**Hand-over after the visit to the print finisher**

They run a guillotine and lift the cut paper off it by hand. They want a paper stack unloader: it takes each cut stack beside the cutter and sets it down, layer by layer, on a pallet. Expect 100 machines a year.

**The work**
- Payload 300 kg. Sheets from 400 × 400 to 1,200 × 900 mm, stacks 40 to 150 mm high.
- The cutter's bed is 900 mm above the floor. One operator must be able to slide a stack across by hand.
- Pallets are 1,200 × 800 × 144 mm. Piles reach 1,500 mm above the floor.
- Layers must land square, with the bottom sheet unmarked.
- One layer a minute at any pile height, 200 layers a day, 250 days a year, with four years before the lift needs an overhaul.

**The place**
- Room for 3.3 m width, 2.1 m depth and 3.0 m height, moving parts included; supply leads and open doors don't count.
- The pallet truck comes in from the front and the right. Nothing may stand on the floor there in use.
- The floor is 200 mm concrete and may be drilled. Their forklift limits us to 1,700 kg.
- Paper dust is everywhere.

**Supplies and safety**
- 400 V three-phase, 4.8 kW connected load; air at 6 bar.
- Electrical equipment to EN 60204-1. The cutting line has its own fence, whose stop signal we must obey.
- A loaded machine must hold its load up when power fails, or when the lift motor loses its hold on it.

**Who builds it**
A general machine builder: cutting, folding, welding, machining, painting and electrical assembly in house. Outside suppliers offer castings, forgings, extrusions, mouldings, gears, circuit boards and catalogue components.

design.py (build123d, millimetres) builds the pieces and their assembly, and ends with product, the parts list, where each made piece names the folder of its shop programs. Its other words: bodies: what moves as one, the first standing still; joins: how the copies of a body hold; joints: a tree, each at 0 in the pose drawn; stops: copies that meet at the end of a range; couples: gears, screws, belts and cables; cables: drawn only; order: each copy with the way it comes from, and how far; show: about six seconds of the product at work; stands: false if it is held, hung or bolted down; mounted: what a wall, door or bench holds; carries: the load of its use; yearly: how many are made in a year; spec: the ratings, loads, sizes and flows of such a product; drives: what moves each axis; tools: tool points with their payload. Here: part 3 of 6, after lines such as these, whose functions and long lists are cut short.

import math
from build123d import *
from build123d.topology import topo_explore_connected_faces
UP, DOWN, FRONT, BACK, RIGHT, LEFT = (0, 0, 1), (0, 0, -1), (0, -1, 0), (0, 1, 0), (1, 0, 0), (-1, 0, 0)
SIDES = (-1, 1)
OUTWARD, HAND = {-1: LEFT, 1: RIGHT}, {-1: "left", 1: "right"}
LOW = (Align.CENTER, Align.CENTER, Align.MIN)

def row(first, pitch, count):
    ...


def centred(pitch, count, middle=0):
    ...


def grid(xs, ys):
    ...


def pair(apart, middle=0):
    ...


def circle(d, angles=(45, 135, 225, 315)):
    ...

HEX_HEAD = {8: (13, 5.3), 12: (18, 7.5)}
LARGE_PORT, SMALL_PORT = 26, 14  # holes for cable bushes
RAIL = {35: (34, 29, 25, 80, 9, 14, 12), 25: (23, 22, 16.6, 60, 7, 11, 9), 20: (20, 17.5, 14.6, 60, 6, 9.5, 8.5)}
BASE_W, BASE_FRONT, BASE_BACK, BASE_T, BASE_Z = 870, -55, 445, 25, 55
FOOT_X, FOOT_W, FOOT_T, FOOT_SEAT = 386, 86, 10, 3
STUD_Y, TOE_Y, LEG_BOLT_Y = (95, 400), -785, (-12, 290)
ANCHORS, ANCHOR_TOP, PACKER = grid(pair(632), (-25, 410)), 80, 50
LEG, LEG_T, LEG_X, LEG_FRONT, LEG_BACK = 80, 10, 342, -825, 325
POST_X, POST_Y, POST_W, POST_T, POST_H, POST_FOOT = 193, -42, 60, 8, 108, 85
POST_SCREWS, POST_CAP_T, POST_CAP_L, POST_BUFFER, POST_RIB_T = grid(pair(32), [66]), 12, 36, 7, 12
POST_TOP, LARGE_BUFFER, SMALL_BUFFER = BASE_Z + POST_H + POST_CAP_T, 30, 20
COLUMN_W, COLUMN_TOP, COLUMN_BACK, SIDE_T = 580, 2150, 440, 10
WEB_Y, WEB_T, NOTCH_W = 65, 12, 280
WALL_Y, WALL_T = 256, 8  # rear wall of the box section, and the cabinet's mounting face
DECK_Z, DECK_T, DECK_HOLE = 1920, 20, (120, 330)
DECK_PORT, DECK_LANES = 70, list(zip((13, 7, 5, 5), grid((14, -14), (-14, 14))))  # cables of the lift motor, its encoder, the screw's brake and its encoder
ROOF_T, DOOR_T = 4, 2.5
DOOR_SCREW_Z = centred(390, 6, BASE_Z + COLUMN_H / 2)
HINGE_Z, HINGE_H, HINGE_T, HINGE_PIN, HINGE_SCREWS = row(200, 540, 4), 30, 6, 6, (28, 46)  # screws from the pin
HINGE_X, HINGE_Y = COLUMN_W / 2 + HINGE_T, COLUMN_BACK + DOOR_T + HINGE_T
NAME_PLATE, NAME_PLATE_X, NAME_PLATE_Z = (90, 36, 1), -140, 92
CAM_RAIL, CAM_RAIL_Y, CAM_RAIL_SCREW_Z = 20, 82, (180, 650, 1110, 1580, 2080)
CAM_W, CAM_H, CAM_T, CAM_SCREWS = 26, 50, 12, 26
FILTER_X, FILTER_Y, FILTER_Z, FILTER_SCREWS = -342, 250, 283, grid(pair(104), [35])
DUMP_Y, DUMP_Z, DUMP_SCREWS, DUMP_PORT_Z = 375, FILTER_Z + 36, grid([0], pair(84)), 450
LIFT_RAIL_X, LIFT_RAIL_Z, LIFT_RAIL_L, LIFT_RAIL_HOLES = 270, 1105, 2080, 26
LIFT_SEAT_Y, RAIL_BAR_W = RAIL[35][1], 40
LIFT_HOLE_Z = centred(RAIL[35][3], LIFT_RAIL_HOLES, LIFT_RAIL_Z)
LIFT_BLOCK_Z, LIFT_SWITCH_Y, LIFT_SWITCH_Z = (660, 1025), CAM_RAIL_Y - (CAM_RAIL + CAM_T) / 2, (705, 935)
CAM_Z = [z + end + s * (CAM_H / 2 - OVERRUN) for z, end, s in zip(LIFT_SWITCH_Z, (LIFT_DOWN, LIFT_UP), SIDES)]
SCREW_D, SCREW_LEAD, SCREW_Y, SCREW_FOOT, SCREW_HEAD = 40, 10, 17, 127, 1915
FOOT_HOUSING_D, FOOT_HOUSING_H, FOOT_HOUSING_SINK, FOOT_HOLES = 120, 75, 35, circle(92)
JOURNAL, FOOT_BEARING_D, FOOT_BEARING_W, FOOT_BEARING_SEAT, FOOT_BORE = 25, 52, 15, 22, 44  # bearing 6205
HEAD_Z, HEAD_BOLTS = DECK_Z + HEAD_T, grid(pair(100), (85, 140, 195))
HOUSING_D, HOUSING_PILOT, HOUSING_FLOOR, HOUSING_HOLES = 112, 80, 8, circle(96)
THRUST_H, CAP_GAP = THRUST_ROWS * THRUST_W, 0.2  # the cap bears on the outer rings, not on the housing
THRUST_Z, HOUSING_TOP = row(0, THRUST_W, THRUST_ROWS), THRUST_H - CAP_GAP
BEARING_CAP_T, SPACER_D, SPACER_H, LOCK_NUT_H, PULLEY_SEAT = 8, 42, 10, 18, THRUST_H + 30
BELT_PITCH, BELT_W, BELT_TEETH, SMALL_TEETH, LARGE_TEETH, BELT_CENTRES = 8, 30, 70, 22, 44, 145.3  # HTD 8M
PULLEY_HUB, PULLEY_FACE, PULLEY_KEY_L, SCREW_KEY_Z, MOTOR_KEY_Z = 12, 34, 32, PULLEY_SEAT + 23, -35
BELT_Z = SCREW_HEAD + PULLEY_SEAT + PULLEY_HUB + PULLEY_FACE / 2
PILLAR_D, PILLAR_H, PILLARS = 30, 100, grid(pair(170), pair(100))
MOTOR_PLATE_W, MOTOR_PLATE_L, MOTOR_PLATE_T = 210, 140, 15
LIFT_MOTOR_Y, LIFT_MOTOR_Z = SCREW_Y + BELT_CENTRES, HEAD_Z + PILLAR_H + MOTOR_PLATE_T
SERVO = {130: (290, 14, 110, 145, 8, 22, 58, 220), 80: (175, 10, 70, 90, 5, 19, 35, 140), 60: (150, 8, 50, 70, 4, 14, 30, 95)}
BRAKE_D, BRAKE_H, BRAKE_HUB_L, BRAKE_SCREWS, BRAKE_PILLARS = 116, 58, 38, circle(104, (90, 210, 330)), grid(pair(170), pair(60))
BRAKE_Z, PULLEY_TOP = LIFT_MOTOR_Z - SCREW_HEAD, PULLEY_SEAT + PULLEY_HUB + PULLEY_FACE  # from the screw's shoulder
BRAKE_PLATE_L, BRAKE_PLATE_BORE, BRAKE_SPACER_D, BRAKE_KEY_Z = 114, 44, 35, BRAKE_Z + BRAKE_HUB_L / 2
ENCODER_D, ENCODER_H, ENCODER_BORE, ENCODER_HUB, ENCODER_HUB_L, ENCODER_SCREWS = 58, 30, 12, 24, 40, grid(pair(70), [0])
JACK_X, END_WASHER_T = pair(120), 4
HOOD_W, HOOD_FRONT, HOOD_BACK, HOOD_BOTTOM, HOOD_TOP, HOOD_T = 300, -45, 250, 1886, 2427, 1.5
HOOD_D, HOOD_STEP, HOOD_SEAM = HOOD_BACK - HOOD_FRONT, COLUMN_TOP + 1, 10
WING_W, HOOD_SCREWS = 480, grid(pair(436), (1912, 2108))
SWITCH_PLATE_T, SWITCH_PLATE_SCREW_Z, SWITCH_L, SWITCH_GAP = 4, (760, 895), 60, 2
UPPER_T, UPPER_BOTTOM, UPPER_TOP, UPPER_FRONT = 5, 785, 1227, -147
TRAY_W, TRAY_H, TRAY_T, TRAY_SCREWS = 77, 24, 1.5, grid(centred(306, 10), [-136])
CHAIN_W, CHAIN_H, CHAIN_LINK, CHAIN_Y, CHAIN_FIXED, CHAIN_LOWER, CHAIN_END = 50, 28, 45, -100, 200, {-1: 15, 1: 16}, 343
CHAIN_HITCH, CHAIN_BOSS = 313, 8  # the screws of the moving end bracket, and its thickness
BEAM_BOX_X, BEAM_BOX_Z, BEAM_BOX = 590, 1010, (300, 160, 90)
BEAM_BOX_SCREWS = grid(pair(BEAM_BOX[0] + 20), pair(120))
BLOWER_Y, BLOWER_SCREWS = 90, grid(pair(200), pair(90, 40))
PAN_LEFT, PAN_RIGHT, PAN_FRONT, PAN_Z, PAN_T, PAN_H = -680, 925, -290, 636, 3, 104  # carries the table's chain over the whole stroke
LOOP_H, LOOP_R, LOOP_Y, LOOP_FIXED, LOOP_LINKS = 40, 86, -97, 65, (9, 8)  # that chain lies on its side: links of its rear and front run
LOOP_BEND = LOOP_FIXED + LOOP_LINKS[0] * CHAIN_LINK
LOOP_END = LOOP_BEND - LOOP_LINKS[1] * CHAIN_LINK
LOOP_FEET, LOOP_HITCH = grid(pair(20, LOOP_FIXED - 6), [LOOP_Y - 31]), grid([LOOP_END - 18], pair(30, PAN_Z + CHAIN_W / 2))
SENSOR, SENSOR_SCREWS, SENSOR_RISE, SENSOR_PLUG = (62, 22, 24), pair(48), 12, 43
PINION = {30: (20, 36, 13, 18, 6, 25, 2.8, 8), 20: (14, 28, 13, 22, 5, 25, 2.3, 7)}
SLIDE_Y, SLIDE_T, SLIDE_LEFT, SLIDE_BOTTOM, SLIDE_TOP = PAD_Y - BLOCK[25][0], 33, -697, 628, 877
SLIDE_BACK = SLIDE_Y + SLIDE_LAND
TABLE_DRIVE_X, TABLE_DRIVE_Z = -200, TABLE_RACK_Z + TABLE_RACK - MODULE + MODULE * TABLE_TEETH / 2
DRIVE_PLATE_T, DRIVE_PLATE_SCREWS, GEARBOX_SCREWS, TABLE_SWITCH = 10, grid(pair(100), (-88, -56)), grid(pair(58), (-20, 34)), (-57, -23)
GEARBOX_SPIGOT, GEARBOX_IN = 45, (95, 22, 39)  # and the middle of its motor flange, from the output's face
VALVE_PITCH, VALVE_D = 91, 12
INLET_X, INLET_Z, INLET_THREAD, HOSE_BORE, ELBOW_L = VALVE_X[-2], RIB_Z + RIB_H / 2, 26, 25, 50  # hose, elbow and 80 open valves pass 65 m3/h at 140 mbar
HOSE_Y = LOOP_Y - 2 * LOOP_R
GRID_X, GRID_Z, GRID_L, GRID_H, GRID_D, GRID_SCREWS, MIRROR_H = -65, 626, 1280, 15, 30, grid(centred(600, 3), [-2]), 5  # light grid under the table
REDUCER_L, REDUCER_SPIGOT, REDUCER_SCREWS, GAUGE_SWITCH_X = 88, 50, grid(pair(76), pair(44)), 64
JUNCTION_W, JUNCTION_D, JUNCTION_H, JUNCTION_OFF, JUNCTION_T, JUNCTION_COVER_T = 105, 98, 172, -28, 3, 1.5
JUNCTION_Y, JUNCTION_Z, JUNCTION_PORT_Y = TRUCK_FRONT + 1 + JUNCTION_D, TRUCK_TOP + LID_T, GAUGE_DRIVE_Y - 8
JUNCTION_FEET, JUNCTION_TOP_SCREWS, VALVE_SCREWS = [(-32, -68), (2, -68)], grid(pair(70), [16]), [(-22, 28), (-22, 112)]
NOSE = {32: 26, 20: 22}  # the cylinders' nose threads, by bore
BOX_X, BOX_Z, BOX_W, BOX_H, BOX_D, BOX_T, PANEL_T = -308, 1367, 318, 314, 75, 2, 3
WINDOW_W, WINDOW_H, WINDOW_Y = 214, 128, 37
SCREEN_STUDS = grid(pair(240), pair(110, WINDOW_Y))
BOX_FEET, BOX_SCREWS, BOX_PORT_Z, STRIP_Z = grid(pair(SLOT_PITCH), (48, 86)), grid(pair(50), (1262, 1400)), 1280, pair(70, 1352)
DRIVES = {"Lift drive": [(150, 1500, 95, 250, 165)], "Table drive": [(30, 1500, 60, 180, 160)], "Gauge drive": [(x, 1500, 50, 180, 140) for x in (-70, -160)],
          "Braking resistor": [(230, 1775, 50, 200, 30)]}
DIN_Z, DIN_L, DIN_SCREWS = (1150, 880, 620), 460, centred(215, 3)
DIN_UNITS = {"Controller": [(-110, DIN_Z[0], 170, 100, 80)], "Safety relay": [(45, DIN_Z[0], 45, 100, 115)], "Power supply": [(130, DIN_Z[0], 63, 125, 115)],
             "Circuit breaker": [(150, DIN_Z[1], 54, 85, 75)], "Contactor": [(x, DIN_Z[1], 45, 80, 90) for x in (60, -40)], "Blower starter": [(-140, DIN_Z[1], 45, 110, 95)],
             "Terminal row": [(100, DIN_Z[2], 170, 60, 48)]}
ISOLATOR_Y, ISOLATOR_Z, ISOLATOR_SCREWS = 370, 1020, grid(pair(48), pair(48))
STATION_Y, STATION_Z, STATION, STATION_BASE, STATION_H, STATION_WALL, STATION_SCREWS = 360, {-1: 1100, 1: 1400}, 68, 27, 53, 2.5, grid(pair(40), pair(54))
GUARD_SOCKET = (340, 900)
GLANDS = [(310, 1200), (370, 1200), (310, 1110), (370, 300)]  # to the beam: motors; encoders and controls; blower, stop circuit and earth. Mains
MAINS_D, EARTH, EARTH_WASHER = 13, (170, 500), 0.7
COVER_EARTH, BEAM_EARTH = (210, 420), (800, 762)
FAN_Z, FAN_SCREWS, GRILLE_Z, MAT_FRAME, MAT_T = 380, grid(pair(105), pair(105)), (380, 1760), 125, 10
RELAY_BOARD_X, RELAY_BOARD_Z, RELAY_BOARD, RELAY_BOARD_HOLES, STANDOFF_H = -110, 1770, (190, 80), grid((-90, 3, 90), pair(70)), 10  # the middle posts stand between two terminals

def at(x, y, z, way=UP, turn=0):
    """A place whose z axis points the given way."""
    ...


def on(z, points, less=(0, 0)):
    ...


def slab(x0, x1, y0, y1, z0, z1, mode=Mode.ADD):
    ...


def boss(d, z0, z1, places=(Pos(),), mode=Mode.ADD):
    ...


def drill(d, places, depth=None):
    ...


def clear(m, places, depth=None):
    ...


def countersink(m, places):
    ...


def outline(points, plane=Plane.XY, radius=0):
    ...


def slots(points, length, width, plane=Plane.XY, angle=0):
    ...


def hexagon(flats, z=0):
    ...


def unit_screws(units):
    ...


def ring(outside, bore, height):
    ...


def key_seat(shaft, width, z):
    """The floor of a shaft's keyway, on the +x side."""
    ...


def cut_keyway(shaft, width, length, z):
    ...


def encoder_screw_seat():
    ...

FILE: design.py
def pitch_radius(teeth):
    return teeth * BELT_PITCH / (2 * math.pi)


def pulley(teeth, bore, key, keyway, flanged):
    r = pitch_radius(teeth) - 0.7
    with BuildPart() as wheel:
        with BuildSketch(Plane.XY.offset(PULLEY_HUB)):
            Circle(r)
            with PolarLocations(r, teeth):
                SlotOverall(7.2, 5.6, mode=Mode.SUBTRACT)
        extrude(amount=PULLEY_FACE)
        boss(bore + 22, 0, PULLEY_HUB)
        if flanged:
            boss(2 * r + 6, 0, 1.5, on(PULLEY_HUB, [(0, 0)]) + on(PULLEY_HUB + PULLEY_FACE - 1.5, [(0, 0)]))
        Hole(bore / 2)
        slab(0, bore / 2 + keyway, -key / 2, key / 2, 0, PULLEY_HUB + PULLEY_FACE, Mode.SUBTRACT)
        boss(6, 0, bore, [at(0, 0, PULLEY_HUB / 2, BACK)], Mode.SUBTRACT)
    return wheel.part


def make_lift_belt():
    large, small = pitch_radius(LARGE_TEETH), pitch_radius(SMALL_TEETH)
    lean = math.asin((large - small) / BELT_CENTRES)
    with BuildPart() as belt:  # its back and cords; the teeth are left off
        with BuildSketch():
            for out, mode in (1.6, Mode.ADD), (-0.68, Mode.SUBTRACT):
                a, b = [[(s * (r + out) * math.cos(lean), y + (r + out) * math.sin(lean)) for s in SIDES] for r, y in ((large, 0), (small, BELT_CENTRES))]
                with BuildLine():
                    ThreePointArc(a[0], (0, -large - out), a[1])
                    Line(a[1], b[1])
                    ThreePointArc(b[1], (0, BELT_CENTRES + small + out), b[0])
                    Line(b[0], a[0])
                make_face(mode=mode)
        extrude(amount=BELT_W / 2, both=True)
    return belt.part


def servo_plugs(size):
    """Power and encoder plug, on the motor's -x side."""
    return grid([-size / 2 - size / 5], pair(size / 5))


def servo_stator(size):
    length, flange, spigot, bolts, m, shaft, _, plugs = SERVO[size]
    with BuildPart() as motor:
        Box(size, size, 0.82 * length, align=LOW)
        chamfer(motor.edges().filter_by(Axis.Z), size / 20)
        with Locations(*on(flange, grid(pair(size), pair(size)))):  # flutes for the screws and their key
            Box(0.36 * size, 0.36 * size, length, align=LOW, mode=Mode.SUBTRACT)
        boss(0.8 * size, 0.82 * length, length)  # encoder
        boss(spigot - 0.04, -3, 0)
        slab(-0.82 * size, -size / 2, -0.22 * size, 0.22 * size, plugs - 0.45 * size, plugs - 0.15 * size)
        boss(size / 6, plugs - 0.6 * size, plugs, on(0, servo_plugs(size)))
        clear(m, on(0, circle(bolts)))
        boss(shaft + 0.1, -3, 0.9 * length, mode=Mode.SUBTRACT)
        boss(0.55 * size + 1, 20, 0.6 * length, mode=Mode.SUBTRACT)
    return motor.part


def servo_rotor(size):
    length, _, _, _, _, shaft, shaft_l, _ = SERVO[size]
    with BuildPart() as rotor:
        boss(shaft, -shaft_l, 0.9 * length - 1)
        chamfer(rotor.edges().sort_by(Axis.Z)[0], 0.5)
        boss(0.55 * size, 20.1, 0.6 * length - 0.1)
        if size == 130:
            cut_keyway(shaft, 6, PULLEY_KEY_L, MOTOR_KEY_Z)
            drill(8, [at(0, 0, -shaft_l, DOWN)], 19)  # centre thread to DIN 332
    return rotor.part


def clamp_seat(size):
    """The screw across the slit of a gearbox's input hub; z = 0 is the motor's flange."""
    return at(SERVO[size][5] / 2 + 3, 4, -14, BACK)


def make_reducer_housing():
    with BuildPart() as housing:
        Box(92, 62, 10, align=LOW)
        slab(-30, 30, -30, 30, 50, REDUCER_L)
        fillet(housing.edges().filter_by(Axis.Z), 3)
        boss(58, 10, 50)
        boss(REDUCER_SPIGOT - 0.04, -4, 0)
        clear(5, on(0, REDUCER_SCREWS))
        drill(4, on(REDUCER_L, circle(SERVO[60][3])), 10)
        for d, z0, z1 in (17.1, -4, 14), (46, 14, 44), (12.1, 44, 54), (34, 54, REDUCER_L), (SERVO[60][2], REDUCER_L - 4, REDUCER_L):
            boss(d, z0, z1, mode=Mode.SUBTRACT)
        boss(9, 0, 40, [Pos(0, 0, REDUCER_L) * clamp_seat(60)], Mode.SUBTRACT)
    return housing.part


def gearbox_output(teeth, wheel, z0, z1):
    bore, _, hub_l, face, key, key_l, _, gap = PINION[teeth]
    with BuildPart() as shaft:
        boss(bore, -gap - hub_l - face, -gap)
        chamfer(shaft.edges().sort_by(Axis.Z)[0], 0.5)
        boss(bore + 3, -gap, z1)
        boss(wheel, z0, z1)  # planet carrier or crown wheel
        cut_keyway(bore, key, key_l, -gap - (hub_l + face) / 2)
    return shaft.part


def gearbox_input(size, reach):
    """The slit clamp hub for a motor's shaft, with the first gear's stem; z = 0 is the motor's flange."""
    shaft, shaft_l = SERVO[size][5:7]
    with BuildPart() as hub:
        boss(shaft + 16, -shaft_l - 3.9, -6)
        boss(12, -reach, -shaft_l)
        boss(shaft, -shaft_l - 0.5, 0, mode=Mode.SUBTRACT)
        slab(0, shaft + 8, -0.6, 0.6, -24, 0, Mode.SUBTRACT)
        for d, z0 in (7.6, 0), (4.4, -4), (4, -20):
            boss(d, z0, 20, [clamp_seat(size)], Mode.SUBTRACT)
    return hub.part


def make_gearbox_housing():
    x, y, z = GEARBOX_IN
    flange = at(x, y, z, RIGHT)
    with BuildPart() as housing:
        slab(-40, 45, -29, 52, 0, 2 * z)
        fillet(housing.edges().filter_by(Axis.Z), 6)
        boss(66, 40 - x, -14, [flange])
        slab(x - 14, x, y - 40, y + 40, z - 39, z + 39)
        boss(GEARBOX_SPIGOT - 0.04, -4, 0)
        drill(6, on(0, GEARBOX_SCREWS), 12)
        drill(5, [flange * place for place in on(0, circle(SERVO[80][3]))], 12)
        for d, z0, z1 in (23.1, -4, 16), (54, 16, 32.6):
            boss(d, z0, z1, mode=Mode.SUBTRACT)
        for d, depth in (12.1, x + 5), (39, 39), (SERVO[80][2], 4):
            boss(d, -depth, 0, [flange], Mode.SUBTRACT)
        boss(9, 0, 40, [flange * Rot(0, 0, 180) * clamp_seat(80)], Mode.SUBTRACT)
    return housing.part


def chain_joints(side):
    """The chain's pins from the fixed end: along the tray, round the bend, and back up to the gauge."""
    bend, end = CHAIN_LOWER[side] * CHAIN_LINK, CHAIN_END - CHAIN_FIXED
    count = round((bend - end) / CHAIN_LINK)
    high, low = JUNCTION_Z + JUNCTION_H - JUNCTION_COVER_T - JUNCTION_T - UPPER_TOP - TRAY_T - CHAIN_BOSS - CHAIN_H - 0.5, 96
    upper = [(end + (bend - end) * k / count, high - (high - low) * (max(k - 1, 0) / (count - 1)) ** 2) for k in range(count, -1, -1)]
    turn = [(bend + low / 2 * math.sin(math.radians(a)), low / 2 * (1 - math.cos(math.radians(a)))) for a in (45, 90, 135)]
    return [(x, z + CHAIN_H / 2) for x, z in grid(row(0, CHAIN_LINK, CHAIN_LOWER[side] + 1), [0]) + turn + upper]


def chain_links(joints, height):
    pins = [Vector(*p) for p in joints]
    links = [(Location(((a + b) / 2), math.degrees(math.atan2((b - a).Y, (b - a).X))), (b - a).length) for a, b in zip(pins, pins[1:])]
    with BuildPart() as chain:
        for y in -CHAIN_W / 2, CHAIN_W / 2 - 3:
            with BuildSketch(Plane.XZ.offset(y)):  # side plates
                for place, length in links:
                    with Locations(place):
                        Rectangle(length - 3, height)
                with Locations(*pins[1:]):
                    Circle(height / 2 - 2)
                    Circle(height / 7, mode=Mode.SUBTRACT)  # hollow pins
            extrude(amount=3)
        with BuildSketch(Plane.XZ):  # cross bars
            with Locations(*[place * Pos(0, s * (height / 2 - 1.25)) for place, _ in links for s in SIDES]):
                Rectangle(22, 2.5)
        extrude(amount=CHAIN_W / 2 - 1, both=True)
    return chain.part


def chain_cheeks(x, z, height, top):
    """An end bracket's cheeks, whose studs sit in the last link's hollow pins."""
    inside = CHAIN_W / 2 - 3.1
    for s in SIDES:
        slab(x - 8, x + 8, s * (inside - 1.5), s * inside, z - 8, top)
        boss(2 * height / 7 - 0.1, 0, 3, [at(x, s * inside, z, BACK if s > 0 else FRONT)])


def chain_hitch():
    return on(CHAIN_H / 2 + 0.5 + CHAIN_BOSS, grid([CHAIN_HITCH - CHAIN_END], pair(30)))


def gauge_chain_bracket():
    hitch, _, top = chain_hitch()[0].position
    with BuildPart() as bracket:  # under the junction base's flange
        slab(hitch - 10, 8, 3.1 - CHAIN_W / 2, CHAIN_W / 2 - 3.1, top - CHAIN_BOSS, top)
        chain_cheeks(0, 0, CHAIN_H, top)
        drill(5, chain_hitch(), CHAIN_BOSS)
    return bracket.part


def cable_chain(side):
    half = CHAIN_W / 2 - 1
    with BuildPart() as chain:
        add(chain_links(chain_joints(side), CHAIN_H))
        slab(-22, 14, -half, half, 0, 2.5)  # fixed end, on the tray
        clear(5, on(2.5, grid([-12], pair(30))), 5)
    return chain.part


def loop_feet():
    return [at(x - LOOP_FIXED, -CHAIN_W / 2, LOOP_Y - y, FRONT) for x, y in LOOP_FEET]


def make_table_cable_chain():
    bend, half = LOOP_BEND - LOOP_FIXED, CHAIN_W / 2
    turn = [(bend + x, LOOP_R + z) for x, z in circle(2 * LOOP_R, centred(30, 5))]
    pins = grid(row(0, CHAIN_LINK, LOOP_LINKS[0] + 1), [0]) + turn + grid(row(bend, -CHAIN_LINK, LOOP_LINKS[1] + 1), [2 * LOOP_R])
    with BuildPart() as chain:
        add(chain_links(pins, LOOP_H))
        slab(-26, 14, -half, 3 - half, -LOOP_H / 2, LOOP_H)  # fixed end, on the pan
        slab(-26, 14, -half, CHAIN_BOSS - half, LOOP_H / 2 + 2, LOOP_H)
        drill(5, loop_feet(), CHAIN_BOSS)
    return chain.part


def make_table_chain_bracket():
    slide, half = HOSE_Y - SLIDE_BACK, CHAIN_W / 2 - 3.1
    with BuildPart() as bracket:  # behind the table's slide
        slab(-28, 8, -half, half, LOOP_H / 2, slide)
        countersink(5, [at(x - LOOP_END, z - PAN_Z - CHAIN_W / 2, LOOP_H / 2, DOWN) for x, z in LOOP_HITCH])
        chain_cheeks(0, 0, LOOP_H, slide)
    return bracket.part


def cylinder_body(bore, cap, length, square):
    """The shoulder of the nose on z = 0, the barrel above it, the ports toward +y."""
    with BuildPart() as body:
        for z in 0, length - 22:
            if square:
                slab(-cap / 2, cap / 2, -cap / 2, cap / 2, z, z + 22)
            else:
                boss(cap, z, z + 22)
        chamfer(body.edges().filter_by(Axis.Z if square else GeomType.CIRCLE), 2)
        boss(bore + 3, 22, length - 22)
        boss(NOSE[bore], -22, 0)
        boss(10, 0, cap / 2 + 10, [at(0, 0, z, BACK) for z in (11, length - 11)])  # flow controls
        for z in 30, length - 54:  # reed switches
            slab(-3, 3, -bore / 2 - 6.5, -bore / 2, z, z + 24)
        boss(bore, 22, length - 22, mode=Mode.SUBTRACT)
        boss({32: 12.1, 20: 8.1}[bore], -22, 22, mode=Mode.SUBTRACT)
    return body.part


def cylinder_rod(bore, z0, z1, tip, m):
    with BuildPart() as rod:
        boss(bore - 0.1, z0, z1)  # piston
        boss({32: 12, 20: 8}[bore], tip + 26, z0)
        boss(m, tip, tip + 26)
    return rod.part


def make_air_valve():
    with BuildPart() as valve:  # its sprung ball stands 0.5 proud and gives way to paper and shoes; drawn pressed flush
        boss(VALVE_D + 0.09, -16, 0)
        chamfer(valve.edges().sort_by(Axis.Z)[0], 0.6)
        drill(8, [Pos()], 3)
        with Locations((0, 0, -3.5)):
            Sphere(3.5)
        drill(8, [Pos(0, 0, -16)], 7)
        drill(1.6, on(-6, circle(7.6, (0, 180))), 3.5)
    return valve.part


def edge_carrier(length, height, screws):
    half = [(8, 0), (8, height), (4.2, height), (4.2, height - 1.5), (6.5, height - 1.5), (6.5, 2)]
    with BuildPart() as carrier:
        extrude(outline(half + [(-y, z) for y, z in half[::-1]], Plane.YZ), length / 2, both=True)
        clear(4, on(0, grid(screws, [0])))
    return carrier.part


def edge_rubber(length, width, height):
    with BuildPart() as rubber:
        with BuildSketch(Plane.YZ) as section:
            Rectangle(width, height, align=(Align.CENTER, Align.MIN))
            fillet(section.vertices().group_by(Axis.Y)[-1], width / 2 - 1)
            with Locations((0, height - width / 2)):
                Circle(width / 2 - 3, mode=Mode.SUBTRACT)
            Rectangle(8.2, 3, align=(Align.CENTER, Align.MAX))
            with Locations((0, -2.3)):
                Rectangle(12.8, 1.6)
        extrude(amount=length / 2, both=True)
    return rubber.part


def make_proximity_switch():
    with BuildPart() as switch:
        boss(12, 0, SWITCH_L - 6)
        boss(9, SWITCH_L - 6, SWITCH_L)
    return switch.part


def make_light_sensor():
    with BuildPart() as sensor:
        Box(*SENSOR, align=LOW)
        fillet(sensor.edges().filter_by(Axis.X), 2)
        drill(9, [at(x, SENSOR[1] / 2, SENSOR[2] / 2, BACK) for x in pair(14)], 1)  # lenses
        boss(10, 0, SENSOR_PLUG, [at(0, 0, SENSOR[2] / 2, LEFT)])
        drill(4, on(0, grid(SENSOR_SCREWS, [0])), 10)
    return sensor.part


def make_light_grid():
    with BuildPart() as stick:
        Box(GRID_L, GRID_H, GRID_D, align=LOW)
        slab(5 - GRID_L / 2, GRID_L / 2 - 5, 2, GRID_H / 2 - 1, GRID_D - 1, GRID_D, Mode.SUBTRACT)  # window
        clear(4, on(0, GRID_SCREWS))
    return stick.part


def make_light_grid_mirror():
    with BuildPart() as strip:
        Box(GRID_L, MIRROR_H, 1, align=LOW)
    return strip.part


def make_hose_elbow():
    rise = HOSE_Y - SLIDE_BACK
    with BuildPart() as elbow:
        boss(INLET_THREAD, -14, 0)
        slab(-16, 16, -16, 16, 0, rise + 16)
        boss(HOSE_BORE, 0, ELBOW_L, [at(0, 0, rise, RIGHT)])
        boss(22, -14, rise + 11, mode=Mode.SUBTRACT)
        boss(21, 0, ELBOW_L, [at(0, 0, rise, RIGHT)], Mode.SUBTRACT)
    return elbow.part


def make_blower():
    axis = [at(0, 0, 140, BACK)]
    with BuildPart() as blower:
        boss(250, -105, -25, axis)  # side channel
        fillet(blower.edges().filter_by(GeomType.CIRCLE), 28)
        boss(135, -25, 110, axis)  # motor
        boss(145, 110, 150, axis)
        slab(-40, 40, 10, 90, 195, 240)  # terminal box
        boss(62, -60, 110, [at(x, 0, 36, BACK) for x in pair(96)])  # silencers
        boss(HOSE_BORE, 110, 140, [at(-48, 0, 36, BACK)])
        boss(30, 0, 60, [at(-48, 40, 36, LEFT)])  # relief valve: it blows off while the table is empty
        boss(58, 110, 170, [at(48, 0, 36, BACK)])  # intake filter
        slab(-115, 115, -25, 105, 0, 6)
        clear(8, on(0, BLOWER_SCREWS), 7)
    return blower.part


def make_filter_head():
    wall = -COLUMN_W / 2 - FILTER_X
    with BuildPart() as head:
        boss(82, 0, 16)
        slab(-26, wall - 3, -30, 30, 16, 56)
        slab(wall - 3, wall, -62, 62, 22, 48)  # bracket
        boss(46, 56, 68)
        boss(20, 68, 80)
        boss(68, -10, 0)
        boss(40, 0, 58, [at(0, 0, 30, LEFT)])  # pressure gauge
        boss(15, -44, 44, [at(0, 0, 36, BACK)])  # ports
        clear(6, [at(wall, y, z, LEFT) for y, z in FILTER_SCREWS], 4)
    return head.part


def make_filter_bowl():
    with BuildPart() as bowl:
        boss(76, -143, 0)
        fillet(bowl.edges().sort_by(Axis.Z)[0], 8)
        drill(68, [Pos()], 135)
    return bowl.part


def make_filter_knob():
    with BuildPart() as knob:
        boss(44, 68, 96)
        boss(20, 68, 82, mode=Mode.SUBTRACT)
        with PolarLocations(23, 10):
            Cylinder(3, 100, align=LOW, mode=Mode.SUBTRACT)
    return knob.part


def make_dump_valve():
    wall = -COLUMN_W / 2 - FILTER_X
    with BuildPart() as valve:
        slab(-24, wall - 3, -22, 22, -26, 26)
        slab(wall - 3, wall, -14, 14, -52, 52)  # bracket
        boss(15, -34, 34, [at(0, 0, 0, BACK)])  # ports
        slab(-15, 15, -15, 15, 26, 35)  # pilot
        slab(-15, 15, 8, 30, 26, 66)  # coil and pressure switch
        boss(30, 0, 42, [at(0, 0, 0, LEFT)])  # lockable shut-off knob
        boss(18, -34, -26)  # silencer
        clear(6, [at(wall, y, z, LEFT) for y, z in DUMP_SCREWS], 4)
    return valve.part

def make_valve_terminal():
    (x, low), (_, high) = VALVE_SCREWS
    with BuildPart() as terminal:
        slab(x - 22, x + 22, low - 7, high + 7, 0, 6)
        slab(x - 22, x + 22, low + 7, high - 7, 6, 24)
        for dx in pair(20):
            slab(x + dx - 9, x + dx + 9, low + 9, high - 9, 24, 38)
        clear(3, on(0, VALVE_SCREWS))
    return terminal.part


def make_beam_box():
    w, h, d = BEAM_BOX
    with BuildPart() as box:
        Box(w, h, d, align=LOW)
        fillet(box.edges().filter_by(Axis.Z), 8)
        slab(-w / 2 - 20, w / 2 + 20, 10 - h / 2, h / 2 - 10, 0, 3)
        clear(5, on(0, BEAM_BOX_SCREWS))
    return box.part


def wall_unit(w, h, d):
    with BuildPart() as unit:
        Box(w, h, d, align=LOW)
        Box(w, h + 32, 3, align=LOW)
        with Locations(*[(w / 2, 0, z) for z in row(9, 8, min(6, d // 12))]):  # cooling fins
            Box(16, h, 4, mode=Mode.SUBTRACT)
        slab(6 - w / 2, w / 2 - 12, h / 2 - 30, h / 2 - 12, d - 1, d, Mode.SUBTRACT)
        clear(5, on(0, grid([0], pair(h + 16))))
    return unit.part


def make_din_rail():
    half = [(13.5, 0), (13.5, 6.5), (17.5, 6.5), (17.5, 7.5), (12.5, 7.5), (12.5, 1)]
    with BuildPart() as rail:  # EN 60715 top hat 35 x 7.5
        extrude(outline(half + [(-y, z) for y, z in half[::-1]], Plane.YZ), DIN_L / 2, both=True)
        clear(5, on(0, grid(DIN_SCREWS, [0])))
    return rail.part


def din_unit(w, h, d):
    half = [(17.5, 7.5), (17.5, 6.5), (15.5, 6.5), (15.5, 3), (h / 2, 3), (h / 2, 0.7 * d), (22, 0.7 * d), (22, d)]
    with BuildPart() as unit:  # its foot clips over an EN 60715 rail
        extrude(outline(half + [(-y, z) for y, z in half[::-1]], Plane.YZ), w / 2, both=True)
        drill(5.4, on(0.7 * d, grid(centred(14, int(w // 14)), pair(h / 2 + 22))), 4)  # terminal screws
    return unit.part


def make_terminal_strip():
    with BuildPart() as strip:
        Box(24, 82, 4, align=LOW)
        Box(24, 58, 16, align=LOW)
        drill(3.6, on(16, grid(pair(12), centred(7, 8))), 3)
        clear(4, on(0, grid([0], pair(STRIP_Z[1] - STRIP_Z[0]))))
    return strip.part


def make_isolator_body():
    with BuildPart() as body:
        slab(-30, 30, -30, 30, -SIDE_T - 52, -SIDE_T)
        drill(4, on(-SIDE_T, ISOLATOR_SCREWS), 12)
    return body.part


def make_isolator_handle():
    with BuildPart() as handle:
        Box(64, 64, 6, align=LOW)
        boss(44, 6, 16)
        slab(-6, 6, -24, 24, 16, 32)
        boss(9, -SIDE_T, 0)
        clear(4, on(0, ISOLATOR_SCREWS))
    return handle.part


def cable_gland(grip):
    """Drawn tight on a cable of this diameter."""
    with BuildPart() as gland:
        boss(36, 6, 32)
        fillet(gland.edges().sort_by(Axis.Z)[-1], 5)
        extrude(hexagon(38), 6)
        boss(32, -17, 0)
        Hole(grip / 2)
    return gland.part


def cable_bush(hole, length):
    with BuildPart() as bush:
        boss(hole + 4, 0, 1.5)
        boss(hole + 0.4, -length, 0)
        Hole(hole / 2 - 1.5)
    return bush.part


def make_deck_grommet():
    with BuildPart() as grommet:  # drawn tight on its cables
        boss(DECK_PORT + 8, 0, 3)
        boss(DECK_PORT + 0.4, -6, 0)
        for d, lane in DECK_LANES:
            drill(d + 0.2, on(0, [lane]))
    return grommet.part


def make_guard_socket():
    with BuildPart() as socket:  # M12, 8 poles, IEC 61076-2-101
        extrude(hexagon(19), 4)
        boss(15, 4, 14)
        boss(16, -SIDE_T, 0)
        drill(1, on(14, circle(5.5, row(0, 45, 8))), 6)
    return socket.part


def make_hinge_pin_leaf():
    with BuildPart() as leaf:
        slab(-HINGE_T, 0, -HINGE_SCREWS[1] - 10, 0, -HINGE_H, 0)
        boss(2 * HINGE_T + 2, -HINGE_H, 0)
        boss(HINGE_PIN - 0.1, 0, HINGE_H - 6)
        clear(5, [at(0, -y, -HINGE_H / 2, RIGHT) for y in HINGE_SCREWS])
    return leaf.part


def door_leaf_holes():
    return [at(-x, -HINGE_T, HINGE_H / 2, FRONT) for x in HINGE_SCREWS]


def make_hinge_door_leaf():
    with BuildPart() as leaf:
        slab(-HINGE_SCREWS[1] - 10, 0, -HINGE_T, 0, 0, HINGE_H)
        boss(2 * HINGE_T + 2, 0, HINGE_H)
        Hole(HINGE_PIN / 2)
        drill(5, door_leaf_holes())
    return leaf.part


def make_cabinet_filter():
    with BuildPart() as frame:  # louvres over a filter mat
        Box(MAT_FRAME, MAT_FRAME, MAT_T, align=LOW)
        fillet(frame.edges().filter_by(Axis.Z), 5)
        Box(96, 96, MAT_T - 2, align=LOW, mode=Mode.SUBTRACT)
        extrude(slots(grid([0], centred(12, 8)), 90, 7), MAT_T, mode=Mode.SUBTRACT)
        clear(4, on(0, FAN_SCREWS))
    return frame.part


def station_shell(z0, z1, floor):
    half, inner = STATION / 2, STATION / 2 - STATION_WALL
    with BuildPart() as shell:
        slab(-half, half, -half, half, z0, z1)
        fillet(shell.edges().filter_by(Axis.Z), 5)
        slab(-inner, inner, -inner, inner, floor, STATION_BASE, Mode.SUBTRACT)
    return shell.part


def make_stop_station():
    with BuildPart() as base:
        add(station_shell(0, STATION_BASE, STATION_WALL))
        Hole(SMALL_PORT / 2)
        clear(4, on(0, STATION_SCREWS))
    return base.part


def make_stop_station_lid():
    with BuildPart() as lid:
        add(station_shell(STATION_BASE, STATION_H, STATION_H - STATION_WALL))
        boss(29.5, STATION_H, STATION_H + 6)
        slab(-15, 15, -19, 19, 12, STATION_H)  # contact blocks
    return lid.part


def make_earth_lug():
    with BuildPart() as lug:
        add(ring(12, 6.4, 1))
        slab(-3, 3, 5, 12, 0, 1)
        slab(-3, 3, 12, 20, 0, 6)
    return lug.part


def make_cabinet_fan():
    with BuildPart() as fan:
        Box(120, 120, 25, align=LOW)
        Hole(57)
        boss(44, 0, 24)
        with PolarLocations(39, 7):
            Box(40, 14, 2, align=LOW)
        drill(4, on(0, FAN_SCREWS))
    return fan.part


def make_touch_panel():
    with BuildPart() as panel:
        slab(-126, 126, -76, 76, -4, 0)
        slab(-112, 112, -72, 72, -34, -4)
        slab(0.5 - WINDOW_W / 2, WINDOW_W / 2 - 0.5, 1 - WINDOW_H / 2, WINDOW_H / 2 - 1, 0, 1)
        slab(4 - WINDOW_W / 2, WINDOW_W / 2 - 4, 11 - WINDOW_H / 2, WINDOW_H / 2 - 11, -2, 1, Mode.SUBTRACT)
        clear(4, on(0, SCREEN_STUDS, (0, WINDOW_Y)))
    return panel.part


def make_touch_glass():
    with BuildPart() as glass:
        slab(5.2 - WINDOW_W / 2, WINDOW_W / 2 - 5.2, 12.2 - WINDOW_H / 2, WINDOW_H / 2 - 12.2, -2, 0)
    return glass.part


def switch_barrel(bezel, height):
    with BuildPart() as barrel:
        boss(bezel, 0, height)
        chamfer(barrel.edges().sort_by(Axis.Z)[-1], 1.5)
        boss(22, -16, 0)
    return barrel.part


def make_contact_block():
    with BuildPart() as block:  # with the ring nut that holds the switch in the panel
        boss(29, -16, -PANEL_T)
        Hole(11)
        slab(-15, 15, -19, 19, -45, -16)
    return block.part


def make_button_cap():
    with BuildPart() as cap:
        boss(22, 8, 11)
        fillet(cap.edges().sort_by(Axis.Z)[-1], 1.5)
    return cap.part


def make_key_switch():
    with BuildPart() as key:
        add(switch_barrel(29, 8))
        boss(19, 8, 12)
        slab(-1.2, 1.2, -10, 10, 12, 36)
        fillet(key.edges().filter_by(Axis.X).group_by(Axis.Z)[-1], 7)
    return key.part


def make_mushroom_head():
    with BuildPart() as head:
        boss(40, 20, 39)
        fillet(head.edges().sort_by(Axis.Z)[-1], 7)
        boss(26, 6, 20)
    return head.part


def make_standoff():
    with BuildPart() as standoff:
        boss(6.49, 0, STANDOFF_H)
        chamfer(standoff.edges().filter_by(GeomType.CIRCLE), 0.44)
        extrude(Rot(0, 0, 30) * hexagon(5.5), STANDOFF_H, mode=Mode.INTERSECT)
        drill(3, [Pos(0, 0, STANDOFF_H)], 6)
        boss(2.35, -0.75, 0)  # undercut
        boss(3, -6, -0.75)
        chamfer(standoff.edges().group_by(Axis.Z)[0], 0.3)
    return standoff.part


# Where the copies sit, body by body. The z axis of a place points away from the face that the piece is fixed to.

def upright(y, points, way=FRONT, middle=(0, 0), turn=0):
    return [at(x + middle[0], y, z + middle[1], way, turn) for x, z in points]


def sideways(x, points, way, middle=(0, 0), turn=0):
    return [at(x, y + middle[0], z + middle[1], way, turn) for y, z in points]


def level(z, points, way=UP, middle=(0, 0), turn=0):
    return [at(x + middle[0], y + middle[1], z, way, turn) for x, y in points]


def within(place, places):
    return [place * p for p in places]


SCREW_AT, LIFT_MOTOR_AT = at(0, SCREW_Y, SCREW_HEAD), at(0, LIFT_MOTOR_Y, LIFT_MOTOR_Z)
BRAKE_AT, ENCODER_AT = SCREW_AT * Pos(0, 0, BRAKE_Z), SCREW_AT * Pos(0, 0, BRAKE_Z + BRAKE_H)
GEARBOX_AT = at(TABLE_DRIVE_X, SLIDE_Y, TABLE_DRIVE_Z, FRONT)
TABLE_MOTOR_AT = GEARBOX_AT * at(*GEARBOX_IN, RIGHT, 180)
LIFT_SWITCHES = sideways(-COLUMN_W / 2 - CAM_W - SWITCH_GAP, grid([LIFT_SWITCH_Y], LIFT_SWITCH_Z), LEFT)


def frame_places():
    half, cam_x, cam_y = COLUMN_W / 2, -(COLUMN_W + CAM_RAIL) / 2, CAM_RAIL_Y - CAM_RAIL / 2
    feet, leg_top, filter_at = pair(2 * FOOT_X), BASE_Z + LEG_T, at(FILTER_X, FILTER_Y, FILTER_Z)
    seats = level(leg_top, grid(feet, STUD_Y[:1])) + level(BASE_Z, grid(feet, STUD_Y[1:]))
    isolator, relay_board = at(half, ISOLATOR_Y, ISOLATOR_Z, RIGHT), at(RELAY_BOARD_X, WALL_Y + STANDOFF_H, RELAY_BOARD_Z, BACK)
    stations, hinges = [at(s * half, STATION_Y, STATION_Z[s], OUTWARD[s]) for s in SIDES], [at(HINGE_X, HINGE_Y, z) for z in HINGE_Z]
    return {
        "Base plate": [at(0, 0, BASE_Z - BASE_T)],
        "Foot pad": level(0, grid(feet, (*STUD_Y, TOE_Y))),
        "Levelling screw": level(FOOT_T - FOOT_SEAT + 80, grid(feet, STUD_Y)),
        "Levelling washer": seats,
        "Levelling nut": [seat * Pos(0, 0, 3) for seat in seats],
        "Left outrigger": [at(-LEG_X, 0, BASE_Z)],
        "Right outrigger": [at(LEG_X, 0, BASE_Z)],
        "Outrigger bolt": level(leg_top, grid(feet, LEG_BOLT_Y)),
        "Toe screw": level(FOOT_T - FOOT_SEAT + 60, grid(feet, [TOE_Y])),
        "Toe nut": level(BASE_Z, grid(feet, [TOE_Y]), DOWN),
        "Anchor packer": level(0, ANCHORS),
        "Floor anchor": level(0, ANCHORS),
        "Anchor washer": level(BASE_Z, ANCHORS),
        "Anchor nut": level(BASE_Z + 3, ANCHORS),
        "Stop post": [at(POST_X, POST_Y, BASE_Z)],
        "Stop post rib": [at(POST_X - POST_RIB_T / 2, POST_Y, BASE_Z, RIGHT)],
        "Stop post cap": [at(POST_X, POST_Y, BASE_Z + POST_H)],
        "Stop post screw": level(BASE_Z + POST_T, POST_SCREWS, middle=(POST_X, POST_Y)),
        "Lift buffer": [at(POST_X, POST_Y + POST_BUFFER, POST_TOP)],
        "Column web": [at(0, WEB_Y + WEB_T, BASE_Z, FRONT)],
        "Name plate": [at(NAME_PLATE_X, WEB_Y, NAME_PLATE_Z, FRONT)],
        "Left column side": [at(-half, WEB_Y, BASE_Z, RIGHT)],
        "Right column side": [at(half - SIDE_T, WEB_Y, BASE_Z, RIGHT)],
        "Column wall": [at(0, WALL_Y, BASE_Z, FRONT)],
        "Column deck": [at(0, WEB_Y, DECK_Z - DECK_T)],
        "Deck grommet": [at(*DECK_HOLE, DECK_Z)],
        "Column roof": [at(0, WEB_Y, COLUMN_TOP - ROOF_T)],
        "Rail bar": upright(WEB_Y, grid(pair(2 * LIFT_RAIL_X), [BASE_Z]), turn=90),
        "Lift rail": upright(LIFT_SEAT_Y, grid(pair(2 * LIFT_RAIL_X), [LIFT_RAIL_Z]), turn=90),
        "Lift rail screw": upright(RAIL[35][6], grid(pair(2 * LIFT_RAIL_X), LIFT_HOLE_Z)),
        "Cam rail": [at(cam_x, cam_y + CAM_RAIL, BASE_Z, FRONT, 90)],
        "Cam rail screw": sideways(-half - CAM_RAIL, grid([CAM_RAIL_Y], CAM_RAIL_SCREW_Z), LEFT),
        "Limit cam": upright(cam_y, grid([cam_x], CAM_Z), turn=90),
        "Cam screw": upright(cam_y - CAM_T, [(cam_x, z + dz) for z, dz in grid(CAM_Z, pair(CAM_SCREWS))]),
        "Hood": [at(0, HOOD_FRONT, HOOD_BOTTOM)],
        "Hood top": [at(0, HOOD_FRONT, HOOD_TOP)],
        "Hood side": [at(HOOD_W / 2 - HOOD_T, HOOD_FRONT, HOOD_STEP, RIGHT)],
        "Hood screw": upright(WEB_Y - HOOD_T, HOOD_SCREWS),
        "Foot housing": [at(0, SCREW_Y, BASE_Z)],
        "Foot housing screw": level(BASE_Z + FOOT_HOUSING_H - FOOT_HOUSING_SINK, FOOT_HOLES, middle=(0, SCREW_Y)),
        "Foot bearing outer ring": [at(0, SCREW_Y, SCREW_FOOT - FOOT_BEARING_W)],
        "Head plate": [at(0, SCREW_Y, DECK_Z)],
        "Head plate bolt": level(HEAD_Z, HEAD_BOLTS, middle=(0, SCREW_Y)),
        "Bearing housing": [SCREW_AT],
        "Head bearing outer ring": [SCREW_AT * Pos(0, 0, z) for z in THRUST_Z],
        "Bearing cap": [SCREW_AT * Pos(0, 0, THRUST_H)],
        "Bearing cap screw": within(SCREW_AT, on(THRUST_H + BEARING_CAP_T, HOUSING_HOLES)),
        "Motor pillar": level(HEAD_Z, PILLARS, middle=(0, LIFT_MOTOR_Y)) + level(HEAD_Z, BRAKE_PILLARS, middle=(0, SCREW_Y)),
        "Motor plate": [LIFT_MOTOR_AT * Pos(0, 0, -MOTOR_PLATE_T)],
        "Pillar washer": within(LIFT_MOTOR_AT, on(0, PILLARS)) + within(BRAKE_AT, on(0, BRAKE_PILLARS)),
        "Pillar bolt": within(LIFT_MOTOR_AT, on(2, PILLARS)) + within(BRAKE_AT, on(2, BRAKE_PILLARS)),
        "Brake plate": [BRAKE_AT * Pos(0, 0, -MOTOR_PLATE_T)],
        "Belt jack screw": upright(LIFT_MOTOR_Y - MOTOR_PLATE_L / 2 - HEX_HEAD[8][1], grid(JACK_X, [LIFT_MOTOR_Z - MOTOR_PLATE_T / 2]), BACK),
        "Belt jack nut": upright(SCREW_Y + BRAKE_PLATE_L / 2, grid(JACK_X, [LIFT_MOTOR_Z - MOTOR_PLATE_T / 2]), BACK),
        "Screw brake": [BRAKE_AT],
        "Brake screw": within(BRAKE_AT, on(BRAKE_H, BRAKE_SCREWS)),
        "Screw encoder": [ENCODER_AT],
        "Encoder screw": within(ENCODER_AT, on(1, ENCODER_SCREWS)),
        "Lift motor": [LIFT_MOTOR_AT * Rot(0, 0, 180)],
        "Lift motor screw": within(LIFT_MOTOR_AT, on(SERVO[130][1], circle(SERVO[130][3]))),
        "Lift belt": [at(0, SCREW_Y, BELT_Z)],
        "Air filter head": [filter_at],
        "Air filter bowl": [filter_at],
        "Air regulator knob": [filter_at],
        "Air filter screw": sideways(-half - 3, FILTER_SCREWS, LEFT, (FILTER_Y, FILTER_Z)),
        "Air dump valve": [at(FILTER_X, DUMP_Y, DUMP_Z)],
        "Dump valve screw": sideways(-half - 3, DUMP_SCREWS, LEFT, (DUMP_Y, DUMP_Z)),
        "Small cable bush": [at(-half, DUMP_Y, DUMP_PORT_Z, LEFT)],
        "Stop station": stations,
        "Stop station screw": [p for station in stations for p in within(station, on(STATION_WALL, STATION_SCREWS))],
        "Stop station lid": stations,
        "Stop station head": [station * Pos(0, 0, STATION_H) for station in stations],
        "Guard socket": sideways(half, [GUARD_SOCKET], RIGHT),
        "Cabinet cover": [at(0, COLUMN_BACK + DOOR_T, BASE_Z, FRONT)],
        "Cabinet screw": upright(COLUMN_BACK + DOOR_T, grid([SIDE_T / 2 - half], DOOR_SCREW_Z), BACK),
        "Hinge pin leaf": hinges,
        "Hinge door leaf": hinges,
        "Pin leaf screw": sideways(HINGE_X, [(HINGE_Y - y, z - HINGE_H / 2) for y, z in grid(HINGE_SCREWS, HINGE_Z)], RIGHT),
        "Door leaf screw": [hinge * hole * Pos(0, 0, DOOR_T) for hinge in hinges for hole in door_leaf_holes()],
        "Cabinet filter": upright(COLUMN_BACK + DOOR_T, grid([0], GRILLE_Z), BACK),
        "Cabinet filter nut": upright(COLUMN_BACK, FAN_SCREWS, middle=(0, GRILLE_Z[1])),
        "Cabinet fan": [at(0, COLUMN_BACK, FAN_Z, FRONT)],
        "Fan screw": [p for z in GRILLE_Z for p in upright(COLUMN_BACK + DOOR_T + MAT_T, FAN_SCREWS, BACK, (0, z))],
        **{name: upright(WALL_Y, [unit[:2] for unit in units], BACK) for name, units in (DRIVES | DIN_UNITS).items()},
        "Drive screw": upright(WALL_Y + 3, unit_screws(sum(DRIVES.values(), [])), BACK),
        "DIN rail": upright(WALL_Y, grid([0], DIN_Z), BACK),
        "DIN rail screw": upright(WALL_Y + 1, grid(DIN_SCREWS, DIN_Z), BACK),
        "Earth lug": upright(WALL_Y, [EARTH], BACK) + upright(COLUMN_BACK, [COVER_EARTH], turn=180),
        "Earth washer": upright(WALL_Y + 1, [EARTH], BACK) + upright(COLUMN_BACK - 1, [COVER_EARTH]),
        "Cover earth stud": upright(COLUMN_BACK + DOOR_T, [COVER_EARTH]),
        "Earth nut": upright(COLUMN_BACK - 1 - EARTH_WASHER, [COVER_EARTH]),
        "Earth stud": upright(WALL_Y + 1 + EARTH_WASHER, [EARTH], BACK),
        "Main switch": [isolator],
        "Main switch handle": [isolator],
        "Main switch screw": within(isolator, on(6, ISOLATOR_SCREWS)),
        "Harness gland": sideways(half, GLANDS[:-1], RIGHT),
        "Mains gland": sideways(half, GLANDS[-1:], RIGHT),
        "Gland nut": sideways(half - SIDE_T, GLANDS, LEFT),
        "Brake relay board": [relay_board],
        "Board standoff": within(relay_board, on(-STANDOFF_H, RELAY_BOARD_HOLES)),
        "Board screw": within(relay_board, on(1.6, RELAY_BOARD_HOLES)),
    }


def lift_screw_places():
    wheel = SCREW_AT * Pos(0, 0, PULLEY_SEAT)
    return {
        "Ball screw": [SCREW_AT],
        "Foot bearing inner ring": [at(0, SCREW_Y, SCREW_FOOT - FOOT_BEARING_W)],
        "Circlip": [at(0, SCREW_Y, SCREW_FOOT - FOOT_BEARING_W, DOWN), BRAKE_AT * Pos(0, 0, BRAKE_HUB_L)],
        "Head bearing inner ring": [SCREW_AT * Pos(0, 0, z) for z in THRUST_Z],
        "Bearing spacer": [SCREW_AT * Pos(0, 0, THRUST_H)],
        "Bearing lock nut": [SCREW_AT * Pos(0, 0, THRUST_H + SPACER_H)],
        "Large pulley": [wheel],
        "Large pulley key": [SCREW_AT * key_seat(JOURNAL, 8, SCREW_KEY_Z)],
        "Pulley set screw": [wheel * at(0, JOURNAL / 2 + 10, PULLEY_HUB / 2, BACK)],
        "Brake spacer": [SCREW_AT * Pos(0, 0, PULLEY_TOP)],
        "Brake key": [SCREW_AT * key_seat(JOURNAL, 8, BRAKE_KEY_Z)],
        "Screw brake rotor": [BRAKE_AT],
        "Screw encoder hub": [ENCODER_AT * Rot(0, 0, 180)],
        "Encoder set screw": [ENCODER_AT * Rot(0, 0, 180) * encoder_screw_seat()],
    }


def lift_rotor_places():
    shaft, end = SERVO[130][5], LIFT_MOTOR_AT * at(0, 0, -SERVO[130][6], DOWN)
    wheel = at(0, LIFT_MOTOR_Y, BELT_Z + PULLEY_FACE / 2 + PULLEY_HUB, DOWN)
    return {
        "Lift motor rotor": [LIFT_MOTOR_AT],
        "Small pulley": [wheel],
        "Small pulley key": [LIFT_MOTOR_AT * key_seat(shaft, 6, MOTOR_KEY_Z)],
        "Pulley set screw": [wheel * at(0, shaft / 2 + 10, PULLEY_HUB / 2, BACK)],
        "Pulley end washer": [end],
        "Pulley end screw": [end * Pos(0, 0, END_WASHER_T)],
    }
